Dear design office,

We supply in-house transport systems to builders of assembly lines and to operators of large offices. They fit our vehicles into their own systems. We now need a small driverless cart that follows our floor tape, tows a trolley, and on other rounds carries drinks on a table. We expect to take 300 a year.

The magnetic tape is 30 mm wide and lies 45 mm right of the lane's centre line. Stop markers 50 mm wide lie 85 mm to either side of the tape. Bends go down to a 600 mm radius, and floor joints stand up to 6 mm proud. The buildings are dry and heated.

The cart tows 500 kg at 50 m/min, including up slopes of 1%, and must pull 320 N at the coupling for short spells. It couples and uncouples by itself. Each trolley has a flat drawbar eye, 12 mm thick, made for a 30 mm pin. The middle of the eye's thickness is 275 mm above the floor, and its nose has a 40 mm radius round the hole. The table takes a 360 x 250 mm tray, 5 kg in all.

To suit our doors and parking bays, the cart may be at most 850 mm long, 950 mm wide and 900 mm high over everything. Ready to run, with the tray, it may weigh 95 kg.

People share the corridors. From full speed, with a full trolley and down 1%, it must stop within 1.5 m of detecting someone ahead. It must also stop if its front touches anything, or if it brushes something at its side, since the trolleys are up to 700 mm wide. The emergency stop must be at least 700 mm above the floor. Staff must be able to push a stopped cart aside.

Our chargers are for 24 V. One charge should last a six-hour shift of mixed running and waiting. Two people must be able to change a flat battery without tools.

Kind regards

The designer's answer:

Positions are in mm: y runs back from the nose, z up from the floor.

**What the towing asks**

1. **Load cases.** Cart and trolley weigh 583 kg. With 2% rolling drag and 1% slope they need 583 × 9.81 × 0.03 = 172 N. The short pull is 320 N plus 16 N for the cart's own drag. I estimate 340 N on the front wheel at rest and 450 N in braking.

2. **Two driven rear wheels and a front caster.** A driven, steered front wheel would need only one drive motor. But 320 N at 275 high, over a 500 wheelbase, takes 176 N off the front. The remaining 164 N cannot grip for a 336 N pull. The rear wheels then carry about 650 N and need a friction of 0.52. Steering comes from their speed difference, and three wheels stand on an uneven floor without suspension.

3. **The coupling pin stands on the axle line, y 645.** A pin behind the axle would let a trolley's side pull steer the cart. The pin guide and both gearboxes hang on one cross member, so the pull reaches the wheels without passing through the rails.

**Drives**

4. **Torque.** On 125 wheels, 172 N asks 172 × 0.0625 / 2 = 5.4 N m each, and 336 N asks 10.5. A 0.75 N m motor through 20:1 at 80% gives 12 N m. I rate the wheel at 10, so the short pull goes slightly above the rating. At 50 m/min the wheel turns at 127 rpm and the motor at 2,550. The current limit holds the peak to 16 N m, since the caster would lift at about 20.

5. **Motors lie lengthwise.** In line with the axle, a motor reaching 109 from its gearbox would have to fit into at most 59 between bracket and pin base. A bought 5:1 hypoid pair turns the corner, and a 17/68 spur pair of module 1 does the rest. At peak the teeth carry 16 / 0.034 = 470 N, about 112 N/mm² at the root on 14 of width. The flanks see about 740 N/mm², so they are case-hardened 16MnCr5.

6. **Wheel support.** Under tow a wheel carries about 325 N, 40 outside its bearing. With 168 N of pull, that loads the 6906 with about 600 N against its 7.3 kN rating. The 6 mm brackets see 325 × 0.1145 = 37 N m, or 57 N/mm² across the bolt holes. A web ties them together.

**Coupling by itself**

7. **Spring up, crank down.** A fixed pin at 295 could not pass under an eye whose underside is at 269. Mine drops 60 to 235. A crank driving it both ways would jam under a misplaced eye, so a spring lifts it and it snaps in when the hole arrives. A worm gearmotor with a 30 crank draws it down. At 320 N, with the spring and friction of 0.15 at bush ends and eye, 214 N × 0.03 = 6.4 N m, against 8 rated.

**Body**

8. **Two 50 x 50 x 5 steel angles** tie the units together. A dropped front shelf holds caster, scanner, horn and floor sensors. The control cabinet stands behind it, then the battery, close to the driven axle. Guide and marker sensors hang behind the caster, 30 above the floor, on a non-magnetic stainless bracket.

9. **A tube hoop, 26.9 x 2.3,** lifts the emergency stop to about 794. I allow 200 N of hand force at its top: 38 N m per leg above the gussets, 38 N/mm².

10. **Battery.** Two sealed 12 V, 32 Ah lead-acid blocks hold 768 Wh. Six hours at an estimated 90 W mean use 540. Two people lift the 31 kg pack straight out by a webbing loop at each end, once two thumb screws free the table. A steel strap over its middle takes a hoist.

**Stopping among people**

11. **Three layers.** The scanner's outer zone slows the cart at 2.9 m, and two inner zones stop it at 1.5 m. A pressure-sensitive bumper and two side whiskers, 820 across, open a latching safety relay, as does the stop button. At 6 N m a wheel the drives brake with 192 N. Down 1%, with 1% drag and the rotors' inertia, that gives 192 / 601 = 0.32 m/s². With 0.2 s of delay the cart stops in 1.25 m.

12. **Spring-applied brakes** hold it at rest. A button behind the touch panel lifts them while held.

**Making 300 a year**

- Frame, cabinet and brackets: laser-cut and bent steel, mostly powder coated, with threads kept bare. Changes need no press tool.
- Gear case: gravity die cast in A356, with 1.5° draft and milled seats. Turned over, the same case serves the other side of the cart.
- Gear cover, motor flange and end shield: machined aluminium. Motor housing and bumper carrier: sawn extrusions. Brake cover: spun.
- Shafts, pin and pin guide: turned. Journals and seal lands are ground; the pin is hardened and chromed.
- Wheel: turned C45 hub with a grooved, knurled rim, NBR moulded on. Rail caps: injection-moulded TPE.
- Bumper strip: extruded EPDM. Table: routed plywood.
- Bought: motor kits, brakes, hypoid pairs, bearings, seals, caster, scanner, sensors, drivers, switchgear, batteries, webbing loops.

**Cables**

- Cabinet leads pass through sleeve grommets in its floor, where a tie takes their pull.
- Drive leads run inside the rails; the controls' loom climbs one hoop leg.
- A 50 A fuse sits in the battery lead and a 30 A breaker in the cabinet. The battery plug moves from the cart's socket to the charger, so a charging cart cannot drive off.

**Assembly and service**

1. Weld and coat the drive frame; build the gearmotors aside, bolt them on and fit the wheels.
2. Fit pin, spring and pin motor.
3. Bolt on rails, loaded shelf and hoop.
4. Add bumper, whiskers, wired cabinet, battery bed and pack.
5. Fit controls, then table.

Wheels come off by one bolt and two puller threads. Shims under the motor flange set the hypoid pinion without touching a bearing.

**Check against the brief**

- Tape and markers: met by position, sensors centred 45 right and 85 to each side of the tape.
- 600 radius: to be tested. The outer wheel limits the middle of the axle to about 32 m/min there.
- 500 kg up 1%, 50 m/min, 320 N: met on torque; tyre grip to be tested.
- Coupling: pin heights met; backing up to the eye is to be tested, since no sensor looks behind the cart. Someone standing between cart and trolley can be crushed: missed. The tail needs a pressure-sensitive edge in the latching stop, and a backing speed that stops the cart within the edge's give. The raised pin stands 14 above the eye, the lowered one 34 below it. The eye's nose clears the battery bed by 11.
- Tray: met, on a 478 x 310 board.
- Fitting into the operators' own systems: not shown. The cabinet has an RS-232C service socket; what those systems must exchange with the cart is to be asked of the buyer.
- Size and mass: 730 x 820 x 800 and 83 kg, or about 87 with the full 5 kg on the table, are within the limits of 850 x 950 x 900 and 95 kg as drawn. The changes that this list asks for have 120 of length and 8 kg left to them, to be checked.
- 6 mm joints: 12 clearance; ride at speed to be tested.
- Stop in 1.5 m: 1.25 m calculated, to be tested. The tyres skid at an estimated 6.7 N m, little above the 6 used. In a latching stop the relay cuts the drives and sets the brakes after 2 s, but a full train needs 0.833 / 0.32 = 2.6 s. The brakes' 20 N m a wheel would then lock the tyres at about 0.2 m/s, so the relay's delay must be made longer than the stop.
- Front and side contact: missed in part. The bumper feels only from z 30 to 58 and the whiskers only at z 347, so an overhanging edge in front or at the side, or a low object beside the cart, goes unfelt. The bumper is a last resort at creeping speed, and at full speed a trolley may still reach what the whiskers touched. The front needs a touch-sensitive shield from the bumper to the top of the controls, clear of the scanner's view, and each whisker an upright at its tip, from bumper height to the top of the controls, to be tested with a touch at either end.
- Stop button height: met, 794 against at least 700.
- Pushing aside: met after a latching stop, with a charged battery and the stop button twisted free, as far as the brakes go; the push needed to turn gears and motors along is to be measured. With a flat battery the brake covers must come off and two screws draw back each brake: missed. The brakes need hand-release levers, worked by one sprung handle within reach.
- 24 V: met, by two 12 V blocks in series. Six hours: to be tested. Steady towing up 1% draws about 11 A and empties the pack in under three hours.
- Battery change: no tools needed, but the tray and table must come off first. The leads leave about 88 of the steel strap free, one hand's width, so two people cannot both grip it. Each short end of the battery tray therefore has a webbing loop that stands out 45 for the hand. Its two screws sit 160 apart, near the corners, lest the pack roll over, as its centre of gravity lies level with the tray's rim. With 216 of webbing between the screws, 90 of it across the hand, the hand pulls √(63² − 35²) = 52 above them, which is 39 above the centre of gravity, and each person carries 15.5 kg. The pack can still roll if the webbing slips through a hand: to be tested with the full 31 kg.
- The scanner is not a certified safety device. If it fails with both outputs on, only bumper, whiskers and stop button remain. A certified safety laser scanner must replace it, with a stopping zone as wide as the whiskers to cover the trolley's path; its response time has to go through the stopping sum. Whatever lies under its beam or hangs over it must be kept off that path. The model below still lacks the changes that this list asks for, and each of them holds up its release.

design.py (build123d, millimetres) builds the pieces and their assembly, and ends with product, the parts list, where each made piece names the folder of its shop programs. Its other words: bodies: what moves as one, the first standing still; joins: how the copies of a body hold; joints: a tree, each at 0 in the pose drawn; stops: copies that meet at the end of a range; couples: gears, screws, belts and cables; followers: pushed along until they touch; rolls: how it runs on the floor; springs: their two ends; cables: drawn only; order: each copy with the way it comes from, and how far; show: about six seconds of the product at work; along: threaded on before the wire is fixed; yearly: how many are made in a year; spec: the ratings, loads, sizes and flows of such a product; drives: what moves each axis; tools: tool points with their payload; unit: two parts of one bought reducer or screw; tolerances: datums, sizes and fits that matter, by piece. Part 1 of 4:

FILE: design.py
"""Y runs back from the nose, x to the cart's left. Of two drives, copy 1 is the left and copy 2 the right."""

import math

from build123d import *


SIDES = (1, -1)
LENGTH, WIDTH, HEIGHT = 730, 495, 800
PITCH = {3: 0.5, 4: 0.7, 5: 0.8, 6: 1, 8: 1.25, 10: 1.5}
CLEAR = {3: 3.4, 4: 4.5, 5: 5.5, 6: 6.6, 8: 9, 10: 11}
CLINCH = {3: (4.2, 6.3, 1.5), 4: (5.4, 7.9, 2), 5: (6.4, 8.7, 2)}  # self-clinching nuts: hole, body, height
WELD_NUT = {6: (8, 11, 5), 8: (10.5, 14, 6.5), 10: (12.5, 17, 8)}  # DIN 929: hole, across flats, height
CUT = Mode.SUBTRACT
EDGE_BREAK = 0.3  # brushed onto the cut edges of sheet pieces over 300 long; smaller pieces are tumbled

DECK, RAIL, RAIL_T, CAP_WALL, CAP_L, CAP_Y = 228, 50, 5, 2.5, 25, 20
RAIL_X = WIDTH / 2 - CAP_WALL
UNDER_RAIL = DECK - RAIL_T
BOLT_X, FRONT_BOLTS_Y, REAR_BOLTS_Y = 210, (82, 160), (598, 682)
RAIL_TIE_Y, RAIL_SPARE_Y, RAIL_SIDE_Z, TIE_HOLE, RAIL_LOOP, ARM_LOOP = (215, 338), 640, 199, 5.5, 11.5, 4.5
PLATE_T, FLANGE_X = 4, 228

# Front shelf, caster, scanner, horn
SHELF_X, SHELF_Y, SHELF_Z = 179, (52, 178), 100
SHELF_TOP = SHELF_Z + PLATE_T
CASTER_Y, CASTER_D, CASTER_W, CASTER_TRAIL, CASTER_T, CASTER_HUB = 115, 75, 25, 30, 2.5, 32
CASTER_PLATE, CASTER_RACE, CASTER_RACE_H, CASTER_AXLE = (67, 77), 50, 9, 8
CASTER_HOLES = [(x, y) for x in (-25.75, 25.75) for y in (-30.75, 30.75)]
SCANNER_Y, SCANNER_Z, SCANNER_D, SCANNER_H, SCANNER_RING = 88, 112, 68, 70, (29, 37)
SCANNER_FEET = [(x, y) for x in (-45, 45) for y in (-26, 16)]
SCANNER_SCREWS, SCANNER_BROW = [(x, 22) for x in (-22, 22)], 3
HORN_AT, HORN, HORN_GRILLE = (-107, 98), (106, 56, 94), 56
HORN_SCREWS, HORN_NOTCH = [(x, 0) for x in (-38, 38)], (16, 18, 28)
TIE_BASE_AT, TIE_BASE, SENSOR_LEAD_D = (158, 130), (25, 20, 4), 4

# Floor sensors: the tape runs 45 off the centre line
TAPE_X, SENSOR_Y, SENSOR_Z, SENSOR_D, SENSOR_H, SENSOR_T = -45, 228, 30, 15, 55, 2
GUIDE_W, MARKER_W, MARKER_X, HANGER_X, HANGER_Y, HANGER_W = 120, 40, 85, 75, 209, 30
GUIDE_SCREWS, MARKER_SCREWS, SENSOR_SCREW_Z = (-45, 45), (-11, 11), 35
SENSOR_SCREWS_X = [*GUIDE_SCREWS, *(s * MARKER_X + x for s in SIDES for x in MARKER_SCREWS)]

# Bumper
BUMPER_Z, BUMPER_H, BUMPER_D, BUMPER_CAP, BUMPER_BACK = 44, 28, 30, 3, 7
BUMPER_HALF = WIDTH / 2 - BUMPER_CAP
CARRIER_LIP_Y, CARRIER_LIP_Z, STRIP_PLAY, CAP_VENT = (17, 20), (8.5, 10.5), 0.5, (12, 3)
BUMPER_SCREW_X, BUMPER_LEAD_X, BUMPER_LEAD_D, ARM_SCREWS_Y = 217, 198, 6.5, (112, 132)
ARM_X = RAIL_X - RAIL_T
ARM_OUTLINE = [(38, 30), (70, 30), (144, 178), (144, 214), (101, 214), (101, 178), (42, 58), (38, 58)]
ARM_TIES, LEAD_PLUG = [(62, 56), (120, 168)], (60, 14, 11)

# Hoop and controls
HOOP_X, HOOP_Y, HOOP_TOP, HOOP_D, HOOP_WALL, HOOP_R = 186, 120, 681, 26.9, 2.3, 55
HOOP_FOOT_Z = DECK + 0.5
FOOT_X, FOOT_Y, FOOT_TAB_Z = (158, FLANGE_X), (53, 178), 276
GUSSET_W, GUSSET_H = 15, 55
TOP_T, TOP_X, TOP_Y, TOP_FLANGE_Z = 4, (-100, 92), (80, 166), 758
BOX_AT, BOX, BOX_LID, BOX_WALL = (13, 120, HOOP_TOP + TOP_T), (150, 80, 77), 17, 3
BOX_FEET = [(x, y) for x in (-52, 52) for y in (-27, 27)]
BOX_POSTS = [(x, y) for x in (-67, 67) for y in (-32, 32)]
STOP_X, START_X, BUTTON_HOLE, LEGEND_D, LEGEND_T = -27, 26, 22.3, 60, 0.8
BOX_ENTRIES, BOX_ENTRY_D = [(x, 22) for x in (STOP_X, START_X)], 14
TOWER_AT, TOWER_D, TOWER_TIERS = (-82, 94), 25, (52, 74)
PANEL_AT, PANEL_CASE, PANEL_T = (20, 220, 765), (140, 108, 43), 2
PANEL_BEZEL, PANEL_BODY = (120, 82, 6), (96, 62, 24)
PANEL_SCREWS = [(x, y) for x in (-54, 54) for y in (-35, 35)]
CASE_SCREWS = [(x, -15) for x in (-55, 55)]
PANEL_BOLTS = [(y, -16) for y in (-35, 35)]
PANEL_FLOOR_T, PANEL_FLOOR_TOP, PANEL_WAY = 1.5, -8, (0, -20)
RELEASE_Z, RELEASE_THREAD, RELEASE_HEAD, RELEASE_BUTTON, RELEASE_TRAVEL, RELEASE_DEPTH, RELEASE_TAB = -32, (16, 15), (18, 2), 12, 2.5, 26, 7  # brake release button
LOOM_D, LOOM_TIES_Z, LOOM_ANGLE = 11, (345, 480, 590), 125

WHISKER_SPAN, WHISKER_D, WHISKER_X, WHISKER_Y, WHISKER_Z = 820, 5, 244, 84, 347
SWITCH_X, SWITCH_Y, SWITCH_Z, SWITCH_H, SWITCH_T = (184, 230), (52, 94), 304, 21, 4
SWITCH_SCREWS = [(x, 73) for x in (194, 220)]
WHISKER_SCREWS = [(221, z) for z in (248, 268)]

# Cabinet
CABINET_X, CABINET_Y, CABINET_TOP, SIDE_D, WALL_T, COVER_T = 208, 200, 435, 152, 2, 1.5
SIDE_Y = CABINET_Y + COVER_T + SIDE_D / 2
SIDE_H = CABINET_TOP - COVER_T - DECK
BACK_Y = SIDE_Y + SIDE_D / 2
FLOOR_Z, FLOOR_X = DECK + 1, 183
CABINET_FEET = [(14, y) for y in (-40, 40)]
COVER_SCREW, COVER_RETURN, BACK_SCREW_X, BACK_SCREWS_Z = (18, 62), 13, 13, (35, 170)
DRIVER, DRIVER_Z, DRIVER_LIFT, STANDOFF_HOLE = (41, 112, 124), 83, 4, {3: 4.2, 4: 7.1}
DRIVER_SCREWS = [(y, z) for y in (-50, 50) for z in (-56, 56)]
BREAKER_AT, BREAKER_WINDOW, BREAKER_SCREWS_Z = (70, 212, 275), (32, 36), (-18, 18)
DRIVER_PLUGS_Y, DRIVER_PLUG_Z = (-28, 0, 28), -39  # signals, motor, supply
DRIVE_WAY_X, LOOM_WAY, PIN_WAY, SUPPLY_WAY, FRONT_WAYS = 132, (-95, 290), (-50, 290), (70, 290), [(x, 245) for x in (-95, -50, -5)]
GROMMET_HOLE, GROMMETS = 25, [*((s * DRIVE_WAY_X, SIDE_Y) for s in SIDES), LOOM_WAY, PIN_WAY, SUPPLY_WAY, *FRONT_WAYS]
GROMMET_SLEEVE = (19, 21, 12)  # bore, outside, height
BOARD_AT, BOARD, BOARD_LIFT = (-70, 365), (160, 100, 1.6), 6
BOARD_HOLES, PLUG_ROW = [(x, y) for x in (-75, 0, 75) for y in (-45, 45)], 36
UPPER_PLUGS = {"right whisker": -60, "right bumper": -47, "horn": -37, "right marker": -24, "scanner": -6, "guide": 14, "left marker": 32, "left whisker": 47, "left bumper": 60, "contactor": 70.5}
LOWER_PLUGS = {"right driver": -66, "panel": -47, "stop": -31, "start": -13.5, "tower": -0.5, "pin motor": 11, "pin up": 25, "pin down": 37.5, "left driver": 56}
PLUGS = {"supply": (71, 24), "relay": (71, -8), "release": (-72, 18), "service": (-70, 2), "right brake": (-70, -13), "left brake": (60, -10),
         **{name: (x, PLUG_ROW) for name, x in UPPER_PLUGS.items()}, **{name: (x, -PLUG_ROW) for name, x in LOWER_PLUGS.items()}}
DIN_AT, DIN_L, DIN_SCREWS_X = (88, 355), 140, (-45, 45)  # IEC 60715 top-hat rail 35 x 7.5
CONTACTOR, RELAY, FUSE, TERMINALS = (45, 58, 57), (22.5, 99, 110), (17.5, 81, 62), (31, 56, 40)
CONTACTOR_X, RELAY_X, FUSE_X, TERMINALS_X = -12, -47, 20, 45
END_CLAMP, END_CLAMPS_X = (6, 45, 35), (-61.5, 63.5)
BACK_SCREWS = [(s * (CABINET_X - BACK_SCREW_X), DECK + z) for s in SIDES for z in BACK_SCREWS_Z]
SERVICE_AT, SERVICE_D, SERVICE_L = (-175, 410), 12, 10

# Batteries
BATTERY, BATTERY_Y, BATTERY_X, POST_X, POST_Y, POST_H = (163, 197, 170), 479, 82, 52, 78, 6
BED_T, BED_D, BED_LIP, BED_EAR, BED_BOLTS_Y = 3, 215, 25, 57, (-56, 56)
TRAY, TRAY_T, STRAP_W, STRAP_T, STRAP_SCREWS = (334, 206, 87), 2, 40, 4, [(x, 74) for x in (-10, 10)]
LOOP_W, LOOP_T, LOOP_BOW, LOOP_SCREWS = 25, 2, (45, 45, 60), [(y, 74) for y in (-80, 80)]  # bow: room for the hand, half the grip, half the foot
STOP_H, STOP_W, FLARE_ANGLE, FLARE_L, FLARE_W, EAR_W, STRAP_GAP = 42, 48, 30, 15, 280, 52, 1.5
BATTERY_PAD, PAD_Z, PACK_FUSE, PACK_FUSE_X = (120, 3.5, 25), 40, (68, 24, 14), 110
TRAY_Z = DECK + BED_T
POST_Z = TRAY_Z + TRAY_T + BATTERY[2] + POST_H
BED_FRONT = BATTERY_Y - BED_D / 2
SOCKET_AT, SOCKET, SOCKET_SCREWS_X = (205, 340), (36, 16, 48), (-9.5, 9.5)
UPRIGHT_W, UPRIGHT_BOLTS = 38, [(SOCKET_AT[0], z) for z in (263, 283)]

# Drive frame
AXLE_Y, WHEEL_D, WHEEL_W, TRACK, CLEARANCE = 645, 125, 45, 439, 12
AXLE_Z = WHEEL_D / 2
MEMBER_Y, MEMBER_LIP, BRACKET_T, MOUNT_X = (572, 708), 34, 6, 108
UNDER_MEMBER = UNDER_RAIL - PLATE_T
WEB_Y, WEB_Z, WEB_WINDOW = 696, (34, 182), (110, 38, 74)

# Gearbox: z outward along the axle from the mounting face, x toward the motor
CASE_X, CASE_Y, COVER_H, CASE_H, CASE_ROOF, ROOM_H, DRAFT = (-48, 76), 46, 8, 86, 71, 63, 1.5
LUG_R, LUGS = 10.5, [(x, y) for x in (-38, 58) for y in (-40, 40)]
CASE_SCREWS_AT, CASE_DOWELS, COVER_JACKS = [(10, 42), (10, -42)], [(34, 40.5), (-17, -40.5)], [(44, -40.5), (-24, 40.5)]
LUG_THREAD, CASE_THREAD, TIE_THREAD, COVER_SINK, DOWEL_HOLE, PINION_WAY = (8, 16), (4, 10), (5, 10), (8, 4.4), (4, 7), (22, 12)
MODULE, PINION_TEETH, GEAR_TEETH, BACKLASH, HYPOID_RATIO, COUNTER_ANGLE = 1, 17, 68, 0.06, 5, 11
CENTRES = MODULE * (PINION_TEETH + GEAR_TEETH) / 2
COUNTER = (CENTRES * math.cos(math.radians(COUNTER_ANGLE)), CENTRES * math.sin(math.radians(COUNTER_ANGLE)))
GEAR_ROOM, CROWN_ROOM, BOSS_H, OUTER_SEAT, GEAR_Z, CROWN_Z = 38.5, 27.5, 16, 76, (18, 32), (54, 68)
B6000, B6002, B6004, B6906 = (10, 26, 8), (15, 32, 9), (20, 42, 12), (30, 47, 9)
OUTPUT_SEAL, MOTOR_SEAL, O_RING, O_RING_SEAT = (28, 40, 7), (14, 26, 7), (43, 1.5), (46.3, 2)
TIGHT, SLIP, BOND, FLOAT = 0.01, 0.01, 0.02, 0.1  # pressed journals; sliding outer rings; room for retaining compound; end play of a shaft between case and cover
# A dry trial picks the shims, for the hypoid pair's contact pattern, its backlash of 0.08 and the end play: 0.1 to 0.9 under the motor's flange,
# and DIN 988 rings of 0.1 to 1.9, drawn as one, behind the sliding outer rings
PINION_SHIM, SHIM, COUNTER_SHIM, OUTPUT_SHIM = 0.5, 1, (19, 26), (30, 42)
WHEEL_SEAT_D, SMALL_SEAT_D, PINION_SEAT_D = B6906[1] + SLIP, B6000[1] + SLIP, B6002[1] + BOND
HUB_Z = TRACK / 2 - WHEEL_W / 2 - MOUNT_X
HUB_D, HUB_DISH, HUB_BOSS, HUB_BORE, HUB_SEAT, HUB_FLOOR, PULLER_R = 86, 72, 38, 20, (8, 37), 29, 26
RIM_GROOVE_D, RIM_GROOVE_W, RIM_GROOVES_Z = 82, 4, (8, 33)  # they key the tread
WASHER_D, WASHER_T, WHEEL_THREAD = 34, 5, (8, 18)
OUTPUT_SHAFT = [(B6004[0] + TIGHT, BOSS_H - B6004[2], GEAR_Z[1]), (34, GEAR_Z[1], OUTER_SEAT - B6906[2]), (B6906[0] + TIGHT, OUTER_SEAT - B6906[2], OUTER_SEAT),
                (OUTPUT_SEAL[0], OUTER_SEAT, HUB_Z + HUB_SEAT[0]), (HUB_BORE - 0.02, HUB_Z + HUB_SEAT[0], HUB_Z + HUB_SEAT[1] - 1)]
OUTPUT_CONES, ROTOR_CONES, CONE_ANGLE = {3: 1.5}, {1: 1}, 20  # DIN 3760 lead-ins of the seal lands: row, rise
PINION_Z = (GEAR_Z[0] - 1, GEAR_Z[1] + 1)
COUNTERSHAFT = [(B6000[0] + TIGHT, BOSS_H - B6000[2], BOSS_H), (14, BOSS_H, PINION_Z[0]), (MODULE * (PINION_TEETH + 2), *PINION_Z),
                (14, PINION_Z[1], CROWN_Z[0]), (12 + TIGHT, CROWN_Z[0], CROWN_Z[1] - 0.2), (B6000[0] + TIGHT, CROWN_Z[1] - 0.2, OUTER_SEAT)]
# DIN 6885 keys: width, length, depth in the shaft, shaft, place along it
GEAR_KEY, WHEEL_KEY, CROWN_KEY, BRAKE_KEY = (6, 14, 3.5, 20, 24), (6, 20, 3.5, 20, 111), (4, 10, 2.5, 12, 61), (2, 8, 1.2, 8, 74.5)

# Motor: z forward from the gear case's face, y up
MOTOR_Z, MOTOR_D, EAR_R, TIES = 47, 78, 6, [(x, y) for x in (-31, 31) for y in (-31, 31)]
MOTOR_PILOT, PILOT_H, HOUSING_Z, SHIELD_Z, TAIL_Z, TAIL_D, TAIL_T = 44, 3, (12, 54), 66, 109, 76, 1.5
FLANGE_FOOT, PILOT_DEPTH, MOTOR_SEAL_Z = -4.5, 5.2, 4
SPIGOT_PLAY = 0.02  # of flange and end shield in the housing, which lines up the rotor's two bearings
WAVE_WASHER, WAVE_HIGH = (21.4, 25.6, 0.3), 1.4  # bore, outside, sheet; its working height
STATOR_D, STATOR_BORE, STACK_Z, WINDING_H, HOUSING_BORE, AIR_GAP, ROTOR_BORE = 70, 51, (26, 36), 5, 67, 0.6, 40
FRONT_SEAT, REAR_SEAT, CIRCLIP, LEAD_Z, LEAD_D, BRAKE_LEAD_Z = 6.3, 52, (33.7, 1.2), 44, 11.5, 84
BRAKE_D, BRAKE_L, BRAKE_PLATE, BRAKE_HUB, BRAKE_RELEASES = 56, 32, 3, 10, [(-17, 0), (17, 0)]
BRAKE_SCREWS = [(24 * math.cos(math.radians(a)), 24 * math.sin(math.radians(a))) for a in (30, 150, 270)]
TAIL_SCREWS, BRAKE_THREAD, TAIL_THREAD, BRAKE_LEAD_D = [(-32, 0), (32, 0)], (3, 9), (3, 10), 6
PINION_BEARING_Z, WAVE_SEAT = (FRONT_SEAT, FRONT_SEAT + B6002[2]), REAR_SEAT + B6000[2] + WAVE_HIGH
PINION_CLIP, PINION_GROOVE, GROOVE_COLLAR = (14.3, 1), 1.1, 1.5  # DIN 471 on the bearing's journal, against the hypoid pinion's thrust: groove diameter and thickness, groove width, journal beyond it
PINION_CLIP_Z = FRONT_SEAT - PINION_GROOVE
LAND_END = PINION_CLIP_Z - GROOVE_COLLAR
ROTOR_SHAFT = [(12, -11, -5.3), (MOTOR_SEAL[0], -5.3, LAND_END), (B6002[0] + TIGHT, LAND_END, PINION_BEARING_Z[1]), (19, PINION_BEARING_Z[1], 21), (44, 21, STACK_Z[0] - 2),
               (ROTOR_BORE - 0.04, STACK_Z[0] - 2, STACK_Z[1] + 2), (14, STACK_Z[1] + 2, REAR_SEAT),
               (B6000[0] + TIGHT, REAR_SEAT, SHIELD_Z + BRAKE_PLATE), (BRAKE_KEY[3] - 0.02, SHIELD_Z + BRAKE_PLATE, 83)]
SHANK_D, SHANK_L, CROSS_PIN_D, CROSS_PIN_Z, SHAFT_CLIP, CLIP_Z = 8, 12, 3, -7.5, (7.6, 0.8), SHIELD_Z + BRAKE_PLATE + BRAKE_HUB + 0.2

# Electric tow pin, origin on its axis at the floor
PIN_D, PIN_TOP, PIN_STROKE, PIN_FOOT, PIN_BORE, PIN_BORE_L = 30, 295, 60, 168, 17, 74
GUIDE_FLANGE, GUIDE_FLANGE_H, GUIDE_D, GUIDE_SINK, BUSH, WIPER = 62, 7, 42, (8, 4.2), (30, 34, 20), (30, 37, 4)
GUIDE_SCREWS_AT = [(x, y) for x in (-18, 18) for y in (-18, 18)]
PILLARS, PILLAR_D, BASE_Z, BASE_T, BASE_W, SWITCH_WALL_X = [(x, y) for x in (-31, 31) for y in (-31, 31)], 12, 92, 3, 86, -58
SHOE_SCREWS = [(11.75, 0), (0, 11.75), (-11.75, 0), (0, -11.75)]
ROLLER_D, ROLLER_W, ROLLER_SIDE, STUD_D, STUD_L, STUD_PLAIN = 16, 11, 0.6, 6, 16, 8  # cam follower KR 16; its stud takes a 6 H7 hole and a nut
CRANK_Y, CRANK_T, CRANK_R, CRANK_SHAFT, SHAFT_FLAT = -51, 12, 13, 12, 5
CRANK_Z = PIN_FOOT + ROLLER_D / 2 - PIN_STROKE / 2
LIFT_SCREWS = [(25.4 * math.cos(math.radians(a)), 25.4 * math.sin(math.radians(a))) for a in (90, 210, 330)]  # the 2 inch circle of wiper-type motors
LIFT_PILOT, LIFT_DEEP, LIFT_WORM, LIFT_PLATE, LIFT_BOLTS = 22, 46, (-27, 28), (72, -24, 66), [(x, 54) for x in (-24, 24)]
LIFT_Y = MEMBER_Y[0] - PLATE_T
SPRING_D, SPRING_WIRE, SPRING_COILS, SPRING_FREE, SPRING_ROD, ROD_GAP = 15.5, 1.4, 36, 210, 11, 4
SPRING_L = PIN_FOOT + PIN_BORE_L - BASE_Z
PROXIMITY_Z, PROXIMITY_GAP, TONGUE_X = (PIN_FOOT - PLATE_T / 2, PIN_FOOT - PLATE_T / 2 - PIN_STROKE), 0.8, -44
PROXIMITY_L = TONGUE_X - SWITCH_WALL_X - PROXIMITY_GAP

# Tea service
TABLE_AT, TABLE, TABLE_POCKET, TABLE_HOLE, TABLE_SINK = (21, 340), (478, 310, 22), (16, 8), 6.5, (45, 12)
CLOTH_T, CLOTH_W, CLOTH_DROP, CLOTH_ANGLE, CLOTH_R = 1, 270, 52, 55, 25
TEA_AT, TEA_TRAY, CUPS = (-15, 345), (360, 250, 16), [(x, y) for x in (-70, 70) for y in (-56, 56)]
SAUCER_D, CUP_D, CUP_H = 110, 88, 56
TEA_Z = CABINET_TOP + TABLE[2] + CLOTH_T
CARD_T, FACE_CARD, FACE_CARD_Z, FRONT_CARD, FRONT_CARD_Z = 1, (186, 134), 683, (312, 102), 346


# Ways of drawing

def outline(points, r=0):
    """A polygon, its corners rounded by r."""
    with BuildSketch() as sketch:
        Polygon(*points, align=None)
        if r:
            fillet(sketch.vertices(), r)
    return sketch.sketch


def pad(u0, u1, v0, v1, r=0):
    return outline([(u0, v0), (u1, v0), (u1, v1), (u0, v1)], r)


def centred(w, h, r=0, at=(0, 0)):
    return pad(at[0] - w / 2, at[0] + w / 2, at[1] - h / 2, at[1] + h / 2, r)


def discs(d, points=((0, 0),)):
    with BuildSketch() as sketch:
        with Locations(*points):
            Circle(d / 2)
    return sketch.sketch


def hexagon(across, at=(0, 0)):
    with BuildSketch() as sketch:
        with Locations(at):
            RegularPolygon(across / 2, 6, major_radius=False)
    return sketch.sketch


def band(circles):
    """The outline that a band takes round circles (x, y, r), given anticlockwise."""
    runs = []
    for (x0, y0, r0), (x1, y1, r1) in zip(circles, circles[1:] + circles[:1]):
        out = math.atan2(y1 - y0, x1 - x0) - math.acos((r0 - r1) / math.hypot(x1 - x0, y1 - y0))
        runs.append(out)
    rim = lambda c, a: (c[0] + c[2] * math.cos(a), c[1] + c[2] * math.sin(a))
    with BuildSketch() as sketch:
        with BuildLine():
            for k, circle in enumerate(circles):
                sweep_by = (runs[k] - runs[k - 1]) % math.tau
                ThreePointArc(rim(circle, runs[k - 1]), rim(circle, runs[k] - sweep_by / 2), rim(circle, runs[k]))
                Line(rim(circle, runs[k]), rim(circles[(k + 1) % len(circles)], runs[k]))
        make_face()
    return sketch.sketch


def bent(points, t, r=None):
    """The section of a sheet t thick that lies left of a line of points, bent to the inside radius r (t if left out)."""
    r, line = r or t, [Vector(p) for p in points]
    ways = [(b - a).normalized() for a, b in zip(line, line[1:])]
    lefts = [Vector(-w.Y, w.X) for w in (ways[0], *ways, ways[-1])]
    other = [p + (a + b) * (t / (1 + a.dot(b))) for p, a, b in zip(line, lefts, lefts[1:])]
    with BuildSketch() as sketch:
        Polygon(*line, *reversed(other), align=None)
        for p, q, a, b in zip(line[1:], other[1:], ways, ways[1:]):
            for corner, radius in zip((p, q), (r + t, r) if a.cross(b).Z > 0 else (r, r + t)):
                fillet(sketch.vertices().sort_by_distance(corner)[0], radius)
    return sketch.sketch


def along_x(sketch, x0, x1, mode=Mode.ADD):
    """Extrudes a sketch in (y, z); along_y takes (x, z), and along_z (x, y)."""
    extrude(Plane.YZ.offset(x0) * sketch, amount=x1 - x0, dir=(1, 0, 0), mode=mode)


def along_y(sketch, y0, y1, mode=Mode.ADD):
    extrude(Plane.XZ.offset(-y0) * sketch, amount=y1 - y0, dir=(0, 1, 0), mode=mode)


def along_z(sketch, z0, z1, mode=Mode.ADD):
    extrude(Plane.XY.offset(z0) * sketch, amount=z1 - z0, dir=(0, 0, 1), mode=mode)


def holes(axis, level, points, d, depth=7):
    """Holes along an axis, reaching depth to each side of a level."""
    with Locations({"x": Plane.YZ.offset(level), "y": Plane.XZ.offset(-level), "z": Plane.XY.offset(level)}[axis]):
        with Locations(*points):
            Hole(d / 2, depth)


def tapped(axis, level, points, d, depth):
    """Blind threads, drilled three pitches deeper."""
    holes(axis, level, points, d, depth)
    holes(axis, level, points, tap_drill(d), depth + 3 * PITCH[d])


def tap_drill(d):
    return {3: 2.5, 4: 3.3, 5: 4.2, 6: 5, 8: 6.8, 10: 8.5}[d]


def turned(profile, mode=Mode.ADD):
    """Revolves a closed profile of (diameter, z) about z."""
    revolve(Plane.XZ * outline([(d / 2, z) for d, z in profile]), Axis.Z, mode=mode)


def stepped(rows, edge=0.4, cones={}):
    """The outside of a shaft of rows (diameter, from, to), with a lead-in on each step; that of a row in cones is long and flat."""
    points = []
    for k, (d, z0, z1) in enumerate(rows):
        before, after = rows[k - 1][0] if k else 0, rows[k + 1][0] if k + 1 < len(rows) else 0
        rise, run = (cones[k], cones[k] / math.tan(math.radians(CONE_ANGLE))) if k in cones else (edge, edge)
        points += [(d - 2 * rise, z0), (d, z0 + run)] if d > before else [(d, z0)]
        points += [(d, z1 - run), (d - 2 * rise, z1)] if d > after else [(d, z1)]
    return [p for k, p in enumerate(points) if not k or math.dist(p, points[k - 1]) > 0.001]


def shaft(rows, edge=0.4, cones={}):
    turned([(0, rows[0][1]), *stepped(rows, edge, cones), (0, rows[-1][2])])


def bored(d, z0, z1, edge=0.5):
    """A through bore with a lead-in at both mouths."""
    return [(d + 2 * edge, z0), (d, z0 + edge), (d, z1 - edge), (d + 2 * edge, z1)]


def seat(at, d, mouth, floor, edge=0.5):
    """Cuts a round seat from its mouth to its floor, with a lead-in."""
    way = math.copysign(edge, floor - mouth)
    section = outline([(0, mouth), (d / 2 + edge, mouth), (d / 2, mouth + way), (d / 2, floor), (0, floor)])
    revolve(Pos(*at) * (Plane.XZ * section), Axis((*at, 0), (0, 0, 1)), mode=CUT)


def keyseat(key):
    width, length, depth, d, z = key
    along_x(band([(0, z - (length - width) / 2, width / 2), (0, z + (length - width) / 2, width / 2)]), d / 2 - depth, d / 2 + 1, CUT)


def keyway_top(key):
    return key[3] / 2 - key[2] + key[0] + 0.3


def keyway(key, z0, z1, r=0):
    along_z(pad(0, keyway_top(key), -key[0] / 2, key[0] / 2, r), z0, z1, CUT)


def teeth(count):
    """A 20 degree involute wheel with a tooth on +x."""
    pitch, angle = MODULE * count / 2, math.radians(20)
    base, root, tip = pitch * math.cos(angle), pitch - 1.25 * MODULE, pitch + MODULE
    involute = lambda r: math.tan(a := math.acos(min(base / r, 1))) - a
    half = lambda r: (math.pi * MODULE / 2 - BACKLASH) / (2 * pitch) + involute(pitch) - involute(r)
    point = lambda r, a: (r * math.cos(a), r * math.sin(a))
    low, step, edges = max(base, root), math.tau / count, []
    for k in range(count):
        for side in SIDES:
            edges.append(Edge.make_three_point_arc(*(point(r, k * step + side * half(r)) for r in (low, (low + tip) / 2, tip))))
            if low > root:
                edges.append(Edge.make_line(*(point(r, k * step + side * half(low)) for r in (root, low))))
        edges.append(Edge.make_three_point_arc(*(point(tip, k * step + side * half(tip)) for side in (-1, 0, 1))))
        edges.append(Edge.make_three_point_arc(*(point(root, k * step + a) for a in (half(low), step / 2, step - half(low)))))
    return Face(Wire(edges))


def break_edges(sheet, size, hole_d=0):
    """Chamfers a sheet piece's outline, its windows and its holes of hole_d on both faces; size 0 leaves them as cut."""
    if not size:
        return
    faces = sheet.faces().sort_by(SortBy.AREA, reverse=True)
    skin, rim = faces[:2], []
    for face in skin:  # both faces, followed round the bends
        for edge in face.edges():
            other = next(f for f in faces if f != face and edge in f.edges())
            if other.normal_at(edge @ 0.5).dot(face.normal_at(edge @ 0.5)) < 0.99:
                rim.append(edge)
            elif other not in skin:
                skin.append(other)
    chamfer([edge for edge in rim if not edge.is_closed or math.isclose(2 * edge.radius, hole_d)], size)


def mirrored(piece):
    with BuildPart() as part:
        add(piece)
        mirror(about=Plane.YZ, mode=Mode.REPLACE)
    return part.part


def shifted(points, du=0, dv=0):
    return [(u + du, v + dv) for u, v in points]


def both_sides(points):
    return [(side * u, v) for side in SIDES for u, v in points]


# Frame: origin on the centre line under the nose, at the floor

def make_rail_left(edge=EDGE_BREAK):
    with BuildPart() as rail:
        along_y(bent([(RAIL_X, DECK - RAIL), (RAIL_X, DECK), (RAIL_X - RAIL, DECK)], RAIL_T), CAP_Y + CAP_WALL, LENGTH - CAP_WALL)
        holes("z", DECK, [(BOLT_X, y) for y in (*FRONT_BOLTS_Y, *REAR_BOLTS_Y, RAIL_SPARE_Y)], CLEAR[10])
        holes("z", DECK, shifted(CABINET_FEET, CABINET_X, SIDE_Y), 5)
        holes("z", DECK, [(BOLT_X, BATTERY_Y + y) for y in BED_BOLTS_Y], WELD_NUT[8][0])
        holes("x", RAIL_X, [(y, RAIL_SIDE_Z) for y in ARM_SCREWS_Y], CLEAR[6])
        holes("x", RAIL_X, [(y, RAIL_SIDE_Z) for y in RAIL_TIE_Y], TIE_HOLE)
        break_edges(rail, edge)
    return rail.part


def make_rail_right(edge=EDGE_BREAK):
    return mirrored(make_rail_left(edge))


def cap_section(grow):
    """The rail's section, grown all round; the corner of the angle is the origin."""
    leg = RAIL + grow
    with BuildSketch() as sketch:
        add(bent([(grow, -leg), (grow, grow), (-leg, grow)], RAIL_T + 2 * grow, RAIL_T - grow))
        if grow > 1:
            fillet([v for v in sketch.vertices() if min(v.X, v.Y) < 0.01 - leg], grow)
    return sketch.sketch


def make_rail_cap():
    """Soft sleeve; its slot closes on the rail toward the bottom."""
    with BuildPart() as cap:
        loft([cap_section(CAP_WALL - 0.4), Pos(0, 0, CAP_L) * cap_section(CAP_WALL)], ruled=True)
        fillet(cap.edges().group_by(Axis.Z)[0], 1.5)
        loft([Pos(0, 0, CAP_WALL) * cap_section(-0.3), Pos(0, 0, CAP_L) * cap_section(0.05)], ruled=True, mode=CUT)
    return cap.part


def make_front_shelf(edge=EDGE_BREAK):
    with BuildPart() as shelf:
        line = [(-FLANGE_X, UNDER_MEMBER), (-SHELF_X, UNDER_MEMBER), (-SHELF_X, SHELF_Z), (SHELF_X, SHELF_Z), (SHELF_X, UNDER_MEMBER), (FLANGE_X, UNDER_MEMBER)]
        along_y(bent(line, PLATE_T), *SHELF_Y)
        for side in SIDES:  # tongues for the sensor bracket
            x = TAPE_X + side * HANGER_X
            along_z(pad(x - HANGER_W / 2, x + HANGER_W / 2, SHELF_Y[1] - 10, HANGER_Y + 11, 4), SHELF_Z, SHELF_TOP)
            holes("z", SHELF_Z, [(x, HANGER_Y)], 4)
        holes("z", UNDER_RAIL, both_sides([(BOLT_X, y) for y in FRONT_BOLTS_Y]), WELD_NUT[10][0])
        holes("z", SHELF_Z, shifted(CASTER_HOLES, 0, CASTER_Y), CLEAR[8])
        holes("z", SHELF_Z, shifted(SCANNER_FEET, 0, SCANNER_Y), 4)
        holes("z", SHELF_Z, shifted(HORN_SCREWS, *HORN_AT), CLEAR[5])
        break_edges(shelf, edge)
    return shelf.part


def make_cross_member(edge=EDGE_BREAK):
    front, rear = MEMBER_Y
    with BuildPart() as member:
        along_x(bent([(rear, UNDER_RAIL - MEMBER_LIP), (rear, UNDER_RAIL), (front, UNDER_RAIL), (front, UNDER_RAIL - MEMBER_LIP)], PLATE_T), -FLANGE_X, FLANGE_X)
        holes("z", UNDER_RAIL, both_sides([(BOLT_X, y) for y in REAR_BOLTS_Y]), WELD_NUT[10][0])
        holes("z", UNDER_RAIL, [(0, AXLE_Y)], GUIDE_D + 0.4)
        holes("z", UNDER_RAIL, shifted(GUIDE_SCREWS_AT, 0, AXLE_Y), 4)
        holes("z", UNDER_RAIL, shifted(PILLARS, 0, AXLE_Y), CLEAR[6])
        holes("y", front, shifted(LIFT_BOLTS, 0, CRANK_Z), 6)
        break_edges(member, edge)
    return member.part


def make_drive_bracket():
    """Flat, in (y, z) of the cart; its top corners clear the cross member's bends."""
    front, rear = MEMBER_Y[0] + PLATE_T + 0.3, MEMBER_Y[1] - PLATE_T - 0.3
    with BuildPart() as bracket:
        along_x(pad(front, rear, CLEARANCE, UNDER_MEMBER, 6), -BRACKET_T / 2, BRACKET_T / 2)
        holes("x", 0, [(AXLE_Y - x, AXLE_Z + y) for x, y in LUGS], CLEAR[8])
    return bracket.part


def make_rear_web():
    with BuildPart() as web:
        along_y(pad(BRACKET_T - MOUNT_X, MOUNT_X - BRACKET_T, *WEB_Z), 0, PLATE_T)
        along_y(centred(*WEB_WINDOW[:2], 16, (0, WEB_WINDOW[2])), 0, PLATE_T, CUT)
    return web.part


# Bumper: origin at the nose, at the strip's mid height, but for the arms at the floor

def make_bumper_arm_left():
    low, high = BUMPER_Z - BUMPER_H / 2, BUMPER_Z + BUMPER_H / 2
    with BuildPart() as arm:
        along_x(outline(ARM_OUTLINE), ARM_X - PLATE_T, ARM_X)
        fillet(arm.edges().filter_by(Axis.X).group_by(Axis.Z)[-1], 5)
        along_z(bent([(BUMPER_SCREW_X - 11, BUMPER_D), (ARM_X, BUMPER_D), (ARM_X, BUMPER_D + 10)], PLATE_T), low, high)
        holes("x", ARM_X, [(y, RAIL_SIDE_Z) for y in ARM_SCREWS_Y], WELD_NUT[6][0])
        holes("x", ARM_X, ARM_TIES, TIE_HOLE)
        holes("y", BUMPER_D, [(BUMPER_SCREW_X, BUMPER_Z)], CLEAR[5])
    return arm.part


def make_bumper_arm_right():
    return mirrored(make_bumper_arm_left())


def carrier_section():
    """A channel with two lips, behind which the strip's feet hook."""
    wall, (front, hook), (neck, slot) = BUMPER_D - BUMPER_BACK, CARRIER_LIP_Y, CARRIER_LIP_Z
    half = [(BUMPER_D, 13.5), (front, 13.5), (front, neck), (hook, neck), (hook, slot), (wall, slot)]
    return outline(half + [(y, -z) for y, z in reversed(half)], 0.5)


def strip_section():
    """A hollow nose with a rib that presses the ribbon switch."""
    top, rib, foot = BUMPER_H / 2, BUMPER_D - BUMPER_BACK - 5, BUMPER_D - BUMPER_BACK - STRIP_PLAY
    front, hook, (neck, slot) = CARRIER_LIP_Y[0] - STRIP_PLAY, CARRIER_LIP_Y[1] + STRIP_PLAY, (z - STRIP_PLAY for z in CARRIER_LIP_Z)
    half = [(rib, 1.5), (3, 1.5), (3, top - 3), (14, top - 3), (14, 5.8), (foot, 5.8), (foot, slot), (hook, slot), (hook, neck), (front, neck), (front, top), (0, top)]
    with BuildSketch() as sketch:
        Polygon(*half, *[(y, -z) for y, z in reversed(half)], align=None)
        fillet(sketch.vertices().group_by(Axis.X)[0], 7)
        fillet([v for v in sketch.vertices() if abs(v.X - 3) < 0.01 and abs(v.Y) > top - 3.01], 4)
    return sketch.sketch


def make_bumper_carrier():
    with BuildPart() as carrier:
        along_x(carrier_section(), -BUMPER_HALF, BUMPER_HALF)
        holes("y", BUMPER_D, both_sides([(BUMPER_SCREW_X, 0)]), 5)
        holes("y", BUMPER_D, both_sides([(BUMPER_LEAD_X, 0)]), BUMPER_LEAD_D)
    return carrier.part


def make_bumper_strip():
    with BuildPart() as strip:
        along_x(strip_section(), -BUMPER_HALF, BUMPER_HALF)
    return strip.part


def make_bumper_cap():
    with BuildPart() as cap:
        along_x(pad(0, BUMPER_D, -BUMPER_H / 2, BUMPER_H / 2), -BUMPER_CAP / 2, BUMPER_CAP / 2)
        fillet(cap.edges().filter_by(Axis.X).group_by(Axis.Y)[0], 7)
        holes("x", 0, [(CAP_VENT[0], 0)], CAP_VENT[1])
    return cap.part


def make_ribbon_switch():
    with BuildPart() as ribbon:
        along_x(pad(BUMPER_D - BUMPER_BACK - 4, BUMPER_D - BUMPER_BACK, -5, 5, 1), 5 - BUMPER_HALF, BUMPER_HALF - 5)
    return ribbon.part


# Caster: origin on the swivel axis, at the plate's top

def make_caster_plate():
    crown = CASTER_T + CASTER_RACE_H + CASTER_T
    with BuildPart() as plate:
        along_z(centred(*CASTER_PLATE, 6), -CASTER_T, 0)
        holes("z", 0, CASTER_HOLES, 8.5)
        turned([(0, -CASTER_T), (36, -CASTER_T), (46, -6.9), (10, -6.9), (10, -crown - 0.1), (15, -crown - 0.1), (10, -crown - 2.6), (0, -crown - 2.6)])  # race and king pin
    return plate.part


def make_caster_fork():
    top, axle, leg = -CASTER_T - CASTER_RACE_H, CASTER_D / 2 - SHELF_Z, CASTER_HUB / 2 + CASTER_T
    with BuildPart() as fork:
        along_y(bent([(leg, -SHELF_Z), (leg, top), (-leg, top), (-leg, -SHELF_Z)], CASTER_T, 3.5), -CASTER_D, CASTER_D)
        along_x(band([(-8, top - 6, 18), (2, top - 22, 22), (CASTER_TRAIL, axle, 10.5), (16, top - 2, 10)]), -leg, leg, Mode.INTERSECT)
        turned([(0, top), (CASTER_RACE, top), (46, -7), (0, -7)])
        holes("z", top, [(0, 0)], 10.2)
        along_x(discs(CASTER_AXLE, [(CASTER_TRAIL, axle)]), -leg - 6.5, leg + 6.5)
        for side in SIDES:
            along_x(hexagon(13, (CASTER_TRAIL, axle)), *sorted((side * leg, side * (leg + 5))))
    return fork.part


def make_caster_wheel():
    hub, rim = CASTER_HUB / 2 - 0.2, CASTER_W / 2 - 1
    with BuildPart() as wheel:
        half = [(CASTER_AXLE + 0.2, hub), (18, hub), (22, 4), (54, 4), (56, rim), (CASTER_D - 13, rim)]
        turned(half + [(d, -z) for d, z in reversed(half)])
        with PolarLocations(19, 12):  # ribs
            Box(20, 2, 2 * rim - 3)
    return wheel.part


def make_caster_tread():
    with BuildPart() as tread:
        Cylinder(CASTER_D / 2, CASTER_W)
        fillet(tread.edges().filter_by(GeomType.CIRCLE), 3)
        Hole((CASTER_D - 13) / 2)
    return tread.part


# Sensors and horn

def make_scanner_bracket():
    """Origin under the scanner's axis, on the shelf."""
    back = SCANNER_D / 2 + PLATE_T
    with BuildPart() as bracket:
        along_z(pad(-53, 53, -35, back - 12, 4), 0, PLATE_T)
        along_x(bent([(0, 0), (back, 0), (back, SCANNER_Z - SHELF_TOP + 55)], PLATE_T), -36, 36)
        holes("z", 0, SCANNER_FEET, CLEAR[4])
        holes("z", 0, shifted(CASTER_HOLES, 0, CASTER_Y - SCANNER_Y)[::2], 16)  # room for the heads of the caster's bolts
        holes("y", back, shifted(SCANNER_SCREWS, 0, SCANNER_Z - SHELF_TOP), CLEAR[4])
    return bracket.part


def make_scanner():
    r = SCANNER_D / 2
    with BuildPart() as scanner:
        along_z(centred(SCANNER_D, SCANNER_D, 6), 0, 9)
        along_z(pad(-r, r, 8, r, 3), 0, SCANNER_H)
        turned([(0, 0), (SCANNER_D - 6, 0), (SCANNER_D - 2, SCANNER_RING[0]), (SCANNER_D - 2, SCANNER_RING[1]), (SCANNER_D - 6, SCANNER_H - 8),
                (SCANNER_D, SCANNER_H - 8), (SCANNER_D, SCANNER_H - 2), (SCANNER_D - 4, SCANNER_H), (0, SCANNER_H)])
        along_z(centred(SCANNER_D + 2, SCANNER_D + 2) - outline([(-r - 2, r + 2), (-r - 2, -4), (0, 4 - r), (r + 2, -4), (r + 2, r + 2)], 1), SCANNER_H - SCANNER_BROW, SCANNER_H, CUT)  # pointed brow
        holes("y", r, SCANNER_SCREWS, 4, 9)
    return scanner.part


def make_scanner_ring():
    """The shade between the sending and the receiving window."""
    with BuildPart() as ring:
        along_z(discs(SCANNER_D + 6), *SCANNER_RING)
        fillet(ring.edges().filter_by(GeomType.CIRCLE), 2)
        holes("z", SCANNER_RING[0], [(0, 0)], SCANNER_D - 2, 10)
        along_z(pad(-SCANNER_D, SCANNER_D, 8, SCANNER_D), *SCANNER_RING, CUT)
    return ring.part


def make_horn():
    w, d, h = HORN
    with BuildPart() as horn:
        along_y(pad(-w / 2, w / 2, 0, h, 4), -d / 2, d / 2)
        for x in (-w / 2 + 13, w / 2 - 13):
            along_z(centred(1.5, 3, at=(x, -d / 2)), 0, h, CUT)
        along_z(pad(-w / 2, HORN_NOTCH[0] - w / 2, -d / 2, HORN_NOTCH[1] - d / 2), 0, HORN_NOTCH[2], CUT)
        holes("y", -d / 2, [(0, h / 2 + 5)], HORN_GRILLE, 3)
        along_y(discs(HORN_GRILLE - 4, [(0, h / 2 + 5)]), -d / 2 + 0.5, 0)
        grille = [(7 * i, 7 * j) for i in range(-3, 4) for j in range(-3, 4) if i * i + j * j < 11]
        holes("y", -d / 2, shifted(grille, 0, h / 2 + 5), 3, 4)
        holes("z", 0, HORN_SCREWS, 5, 9)
    return horn.part

def make_tie_base():
    """A stick-on pad with its tie drawn round a lead that runs along y."""
    w, h, t = TIE_BASE
    with BuildPart() as base:
        along_z(centred(w, h, 1.5), 0, t)
        along_z(centred(w, 5.5) + centred(5.5, h), t / 2, t, CUT)
        along_y(band([(0, t, 2.6), (0, t + SENSOR_LEAD_D / 2 + 0.2, SENSOR_LEAD_D / 2 + 1.4)]), -1.8, 1.8)
        along_y(discs(SENSOR_LEAD_D + 0.4, [(0, t + SENSOR_LEAD_D / 2 + 0.2)]), -2, 2, CUT)
    return base.part


def make_sensor_bracket():
    """Non-magnetic; origin over the tape. Its slots set the sensors' height."""
    half, top = MARKER_X + MARKER_W / 2 + 5, SHELF_TOP + SENSOR_T
    with BuildPart() as bracket:
        along_x(bent([(SENSOR_Y, SENSOR_Z - 2), (SENSOR_Y, top), (HANGER_Y - 10, top)], SENSOR_T), -half, half)
        holes("z", top, both_sides([(HANGER_X, HANGER_Y)]), CLEAR[4])
        for x in SENSOR_SCREWS_X:
            z = SENSOR_Z + SENSOR_SCREW_Z
            along_y(band([(x, z - 4, CLEAR[4] / 2), (x, z + 4, CLEAR[4] / 2)]), SENSOR_Y - SENSOR_T, SENSOR_Y, CUT)
    return bracket.part


def make_floor_sensor(width, screws):
    with BuildPart() as sensor:
        along_y(pad(-width / 2, width / 2, 0, SENSOR_H, 2), -SENSOR_D, 0)
        holes("y", 0, [(x, SENSOR_SCREW_Z) for x in screws], 4, 10)
    return sensor.part


# Hoop and controls

def make_hoop():
    z = HOOP_TOP - HOOP_D / 2
    with BuildPart() as hoop:
        with BuildLine(Plane.XZ) as path:
            FilletPolyline((HOOP_X, HOOP_FOOT_Z), (HOOP_X, z), (-HOOP_X, z), (-HOOP_X, HOOP_FOOT_Z), radius=HOOP_R)
        with BuildSketch(Plane((HOOP_X, 0, HOOP_FOOT_Z))):
            Circle(HOOP_D / 2)
            Circle(HOOP_D / 2 - HOOP_WALL, mode=CUT)
        sweep(path=path.wire())
    return hoop.part


def make_hoop_foot_left():
    with BuildPart() as foot:
        along_x(bent([(FOOT_Y[0], FOOT_TAB_Z), (FOOT_Y[0], DECK), (FOOT_Y[1], DECK)], PLATE_T), *FOOT_X)
        fillet(foot.edges().filter_by(Axis.Y).group_by(Axis.Z)[-1] + foot.edges().filter_by(Axis.Z).group_by(Axis.Y)[-1], 5)
        holes("z", DECK, [(BOLT_X, y) for y in FRONT_BOLTS_Y], CLEAR[10])
        holes("z", DECK, [(HOOP_X, HOOP_Y)], HOOP_D + 0.4)
        holes("y", FOOT_Y[0], WHISKER_SCREWS, 4)
    return foot.part


def make_hoop_foot_right():
    return mirrored(make_hoop_foot_left())


def make_gusset():
    """Origin on the leg's axis, on the foot."""
    r = HOOP_D / 2
    with BuildPart() as gusset:
        along_y(outline([(r + 4, 0), (r + GUSSET_W - 1, 0), (r + GUSSET_W - 1, 12), (r + 5, GUSSET_H), (r, GUSSET_H), (r, 4)]), -PLATE_T / 2, PLATE_T / 2)
    return gusset.part


def make_top_plate():
    x, top = PANEL_AT[0], HOOP_TOP + TOP_T
    with BuildPart() as plate:
        along_z(pad(*TOP_X, TOP_Y[0], TOP_Y[1] - 10, 4), HOOP_TOP, top)
        along_x(bent([(HOOP_Y, HOOP_TOP), (TOP_Y[1], HOOP_TOP), (TOP_Y[1], TOP_FLANGE_Z)], TOP_T), x - 62, x + 62)
        holes("z", top, shifted(BOX_FEET, *BOX_AT[:2]), 4)
        holes("z", top, shifted(BOX_ENTRIES, *BOX_AT[:2]), BOX_ENTRY_D)
        holes("z", top, [TOWER_AT], 14.5)
        holes("y", TOP_Y[1], shifted(CASE_SCREWS, x, PANEL_AT[2]), 4)
    return plate.part


def make_control_box():
    w, d, h = BOX
    with BuildPart() as box:
        along_z(centred(w, d, 7), 0, h - BOX_LID)
        fillet(box.edges().group_by(Axis.Z)[0], 2)
        along_z(centred(w - 2 * BOX_WALL, d - 2 * BOX_WALL, 4), BOX_WALL, h, CUT)
        along_z(discs(12, BOX_POSTS), BOX_WALL, h - BOX_LID)
        holes("z", h - BOX_LID, BOX_POSTS, 4, 14)
        holes("z", 0, BOX_FEET, CLEAR[4])
        holes("z", 0, BOX_ENTRIES, BOX_ENTRY_D)
        along_z(centred(w + 2, d + 2) - centred(w - 1.2, d - 1.2, 6.4), h - BOX_LID - 7, h - BOX_LID - 6, CUT)  # sets off the rim
        for side in SIDES:  # knock-outs
            holes("x", side * w / 2, [(0, 30)], 27, 1.2)
            along_x(discs(24, [(0, 30)]), *sorted((side * (w / 2 - 2), side * (w / 2 - 0.3))))
            holes("x", side * w / 2, [(0, 30)], 4, 1.2)
    return box.part


def make_control_box_lid():
    w, d, _ = BOX
    with BuildPart() as lid:
        along_z(centred(w, d, 7), -BOX_LID, 0)
        fillet(lid.edges().group_by(Axis.Z)[-1], 2.5)
        chamfer(lid.edges().group_by(Axis.Z)[0], 0.6)
        along_z(centred(w - 2 * BOX_WALL, d - 2 * BOX_WALL, 4), -BOX_LID, -BOX_WALL, CUT)
        along_z(discs(12, BOX_POSTS), -BOX_LID, -BOX_WALL)
        holes("z", 0, BOX_POSTS, CLEAR[4], BOX_LID)
        holes("z", 0, BOX_POSTS, 8.4, 3.5)
        holes("z", 0, [(STOP_X, 0), (START_X, 0)], BUTTON_HOLE)
    return lid.part


def make_button_body(collar, well):
    """A 22 mm operator with its contacts in the barrel; the well takes the moving head."""
    with BuildPart() as body:
        turned([(0, -46), (21, -46), (21, -14), (22, -14), (22, 0), (29.5, 0), (29.5, collar - 1), (27.5, collar), (well, collar), (well, 0.5), (0, 0.5)])
    return body.part


def make_stop_head():
    with BuildPart() as head:
        turned([(0, 5.5), (19.8, 5.5), (19.8, 19), (30, 19), (37, 22), (37, 27), (31, 30), (0, 31)])
        with PolarLocations(19, 16):  # grip for the twist that frees it
            with Locations((0, 0, 25)):
                Cylinder(1.3, 12, mode=CUT)
    return head.part


def make_legend_plate():
    with BuildPart() as plate:
        along_z(discs(LEGEND_D) - discs(BUTTON_HOLE), 0, LEGEND_T)
    return plate.part


def make_start_head():
    with BuildPart() as head:
        turned([(0, 4.5), (23.8, 4.5), (23.8, 11), (22, 12), (0, 12)])
    return head.part


def make_ring_nut(d, outside, h):
    with BuildPart() as nut:
        along_z(hexagon(outside), 0, h)
        holes("z", 0, [(0, 0)], d, h)
    return nut.part


def make_tower_base():
    with BuildPart() as base:
        turned([(0, -12), (14, -12), (14, 0), (TOWER_D, 0), (TOWER_D, 28), (TOWER_D - 1, 29), (TOWER_D, 30), (TOWER_D, TOWER_TIERS[0]), (0, TOWER_TIERS[0])])
    return base.part


def make_tower_lens(h, capped=False):
    with BuildPart() as lens:
        shaft([(TOWER_D, z, z + h / 2) if not z else (TOWER_D - 0.6, z, h) for z in (0, h / 2)], 0.25)
        if capped:  # the cap's seams, and the screw that holds the tiers together
            along_z(discs(TOWER_D + 1) - discs(TOWER_D - 1.6), h - 6, h - 5.4, CUT)
            for d in (19, 7):
                along_z(discs(d + 1.2) - discs(d), h - 0.8, h, CUT)
            along_z(centred(4, 0.8) + centred(0.8, 4), h - 1.5, h, CUT)
    return lens.part


def make_panel_case():
    """Origin at the middle of its top."""
    w, d, h = PANEL_CASE
    with BuildPart() as case:
        along_x(bent([(d / 2, -h), (d / 2, 0), (-d / 2, 0), (-d / 2, -h)], PANEL_T), 5 - w / 2, w / 2 - 5)
        along_y(bent([(w / 2, -h), (w / 2, 0), (-w / 2, 0), (-w / 2, -h)], PANEL_T), 5 - d / 2, d / 2 - 5)
        for side in SIDES:  # the walls close the corners below the bends
            along_y(pad(-w / 2, w / 2, -h, -7), *sorted((side * d / 2, side * (d / 2 - PANEL_T))))
            along_x(centred(d - 2 * PANEL_T - 0.8, h - 7, at=(0, -(h + 7) / 2)), *sorted((side * w / 2, side * (w / 2 - PANEL_T))))
        along_z(centred(PANEL_BODY[0] + 1, PANEL_BODY[1] + 1, 1), -PANEL_T, 0, CUT)
        holes("z", 0, PANEL_SCREWS, CLEAR[3], PANEL_T)
        holes("y", -d / 2, CASE_SCREWS, CLEAR[4])
        holes("y", d / 2, CASE_SCREWS, 10)  # for the driver
        holes("y", d / 2, [(0, RELEASE_Z)], RELEASE_THREAD[0] + 0.2)
        for side in SIDES:
            holes("x", side * w / 2, PANEL_BOLTS, CLEAR[5])
    return case.part


def make_panel_floor():
    """Shuts the case from below; origin as the case's."""
    w, d, h = PANEL_CASE
    half = w / 2 - PANEL_T
    with BuildPart() as floor:
        along_y(bent([(-half, PANEL_FLOOR_TOP), (-half, -h), (half, -h), (half, PANEL_FLOOR_TOP)], PANEL_FLOOR_T), PANEL_T + 0.5 - d / 2, d / 2 - PANEL_T - 0.5)
        holes("z", -h, [PANEL_WAY], BOX_ENTRY_D)
        along_z(centred(RELEASE_HEAD[0], 14, 2, (0, d / 2)), -h, PANEL_FLOOR_T - h, CUT)  # clears the corners of the release button's nut
        for side in SIDES:
            holes("x", side * half, PANEL_BOLTS, CLINCH[5][0])
    return floor.part


def make_release_switch():
    """Origin under the head, on the wall's outer face."""
    (d, length), (head, h) = RELEASE_THREAD, RELEASE_HEAD
    with BuildPart() as switch:
        turned([(0, -RELEASE_DEPTH), (d - 2, -RELEASE_DEPTH), (d - 2, -length), (d, -length), (d, 0), (head, 0), (head, h - 0.8), (head - 1.6, h), (0, h)])
        holes("z", h, [(0, 0)], RELEASE_BUTTON + 0.2, 2 * RELEASE_TRAVEL + 0.1)
        for x in (-4, 0, 4):  # solder tabs
            along_z(centred(0.5, 2.8, at=(x, 0)), -RELEASE_DEPTH - RELEASE_TAB, -RELEASE_DEPTH)
    return switch.part


def make_release_button():
    """Flush with the switch's head, and sprung back."""
    with BuildPart() as button:
        along_z(discs(RELEASE_BUTTON), RELEASE_HEAD[1] - RELEASE_TRAVEL, RELEASE_HEAD[1] + 0.3)
        fillet(button.edges().sort_by(Axis.Z)[-1], 0.25)
    return button.part


def make_touch_panel():
    with BuildPart() as panel:
        along_z(centred(*PANEL_BEZEL[:2], 4), 0, PANEL_BEZEL[2])
        chamfer(panel.edges().group_by(Axis.Z)[-1], 1)
        along_z(centred(*PANEL_BODY[:2], 2), -PANEL_BODY[2], 0)
        along_z(centred(80, 38), PANEL_BEZEL[2] - 2, PANEL_BEZEL[2], CUT)
        holes("z", 0, PANEL_SCREWS, 3, 5)
    return panel.part


def make_touch_glass():
    with BuildPart() as glass:
        along_z(centred(80, 38), PANEL_BEZEL[2] - 2, PANEL_BEZEL[2] - 0.5)
    return glass.part


LOOM_OFFSET = (HOOP_D + LOOM_D) / 2 + 0.3


def make_loom_tie():
    with BuildPart() as tie:
        along_z(band([(0, 0, HOOP_D / 2 + 1.2), (LOOM_OFFSET, 0, LOOM_D / 2 + 1.5)]), -2.4, 2.4)
        along_z(centred(6, 7, 1, (LOOM_OFFSET + LOOM_D / 2 + 3, 0)), -3.5, 3.5)
        along_z(band([(0, 0, HOOP_D / 2), (LOOM_OFFSET, 0, LOOM_D / 2 + 0.3)]), -4, 4, CUT)
    return tie.part


def tie_reach(loop):
    return loop / 2 + 2.7


def make_mount_tie(loop, t):
    """Origin on the inner face of a plate t thick; its split stem snaps through the hole, and the cables run along x."""
    stem, barb = TIE_HOLE - 0.2, -t - 0.1
    with BuildPart() as tie:
        turned([(0, barb - 2.3), (4, barb - 2.3), (TIE_HOLE + 0.7, barb), (stem, barb), (stem, 0), (11, 0), (9, 1.8), (0, 1.8)])
        along_z(centred(3, 10), barb - 3, 0, CUT)
        along_x(discs(loop + 2.4, [(0, tie_reach(loop))]) - discs(loop, [(0, tie_reach(loop))]), -2.4, 2.4)
    return tie.part


def make_lead_plug():
    """Plug and socket, latched; origin on the side that lies on the arm, and the lead runs along x."""
    length, w, h = LEAD_PLUG
    with BuildPart() as plug:
        along_x(pad(-w / 2, w / 2, 0, h, 2), 10 - length / 2, length / 2 - 10)
        along_x(centred(2 * w, 3 * h) - pad(0.6 - w / 2, w / 2 - 0.6, 0.6, h - 0.6, 1.4), 3, 4, CUT)  # where the halves meet
        along_y(outline([(-8, h), (12, h), (12, h + 3), (6, h + 3), (-8, h + 1)]), -3, 3)  # latch
        along_x(discs(7, [(0, tie_reach(ARM_LOOP))]), -length / 2, length / 2)  # boots
    return plug.part


# Whiskers

def make_whisker_bracket_left():
    front = FOOT_Y[0] - SWITCH_T
    with BuildPart() as bracket:
        along_x(bent([(SWITCH_Y[1], SWITCH_Z), (front, SWITCH_Z), (front, DECK + 10)], SWITCH_T), *SWITCH_X)
        fillet(bracket.edges().filter_by(Axis.Y).group_by(Axis.Z)[0], 3)
        holes("y", front, WHISKER_SCREWS, CLEAR[4])
        holes("z", SWITCH_Z, SWITCH_SCREWS, 4)
    return bracket.part


def make_whisker_bracket_right():
    return mirrored(make_whisker_bracket_left())


def make_whisker_switch_left():
    head = (WHISKER_X, WHISKER_Y)
    with BuildPart() as switch:
        along_z(pad(*SWITCH_X, *SWITCH_Y, 2), SWITCH_Z, SWITCH_Z + SWITCH_H)
        chamfer(switch.edges().group_by(Axis.Z)[-1], 1.5)
        (x0, x1), (y0, y1), seam = SWITCH_X, SWITCH_Y, SWITCH_Z + SWITCH_H - 5
        along_z(pad(x0, x1, y0, y1) - pad(x0 + 0.6, x1 - 0.6, y0 + 0.6, y1 - 0.6, 1.4), seam, seam + 0.8, CUT)  # under the lid
        along_z(band([(SWITCH_X[1] - 6, WHISKER_Y, 8), (*head, 8)]), SWITCH_Z + 2, SWITCH_Z + SWITCH_H - 2)
        along_z(discs(13, [head]), SWITCH_Z + 2, WHISKER_Z - 8)
        holes("z", WHISKER_Z - 8, [head], 7.1, 24)
        holes("z", SWITCH_Z, SWITCH_SCREWS, CLEAR[4], SWITCH_H)
    return switch.part


def make_whisker_switch_right():
    return mirrored(make_whisker_switch_left())
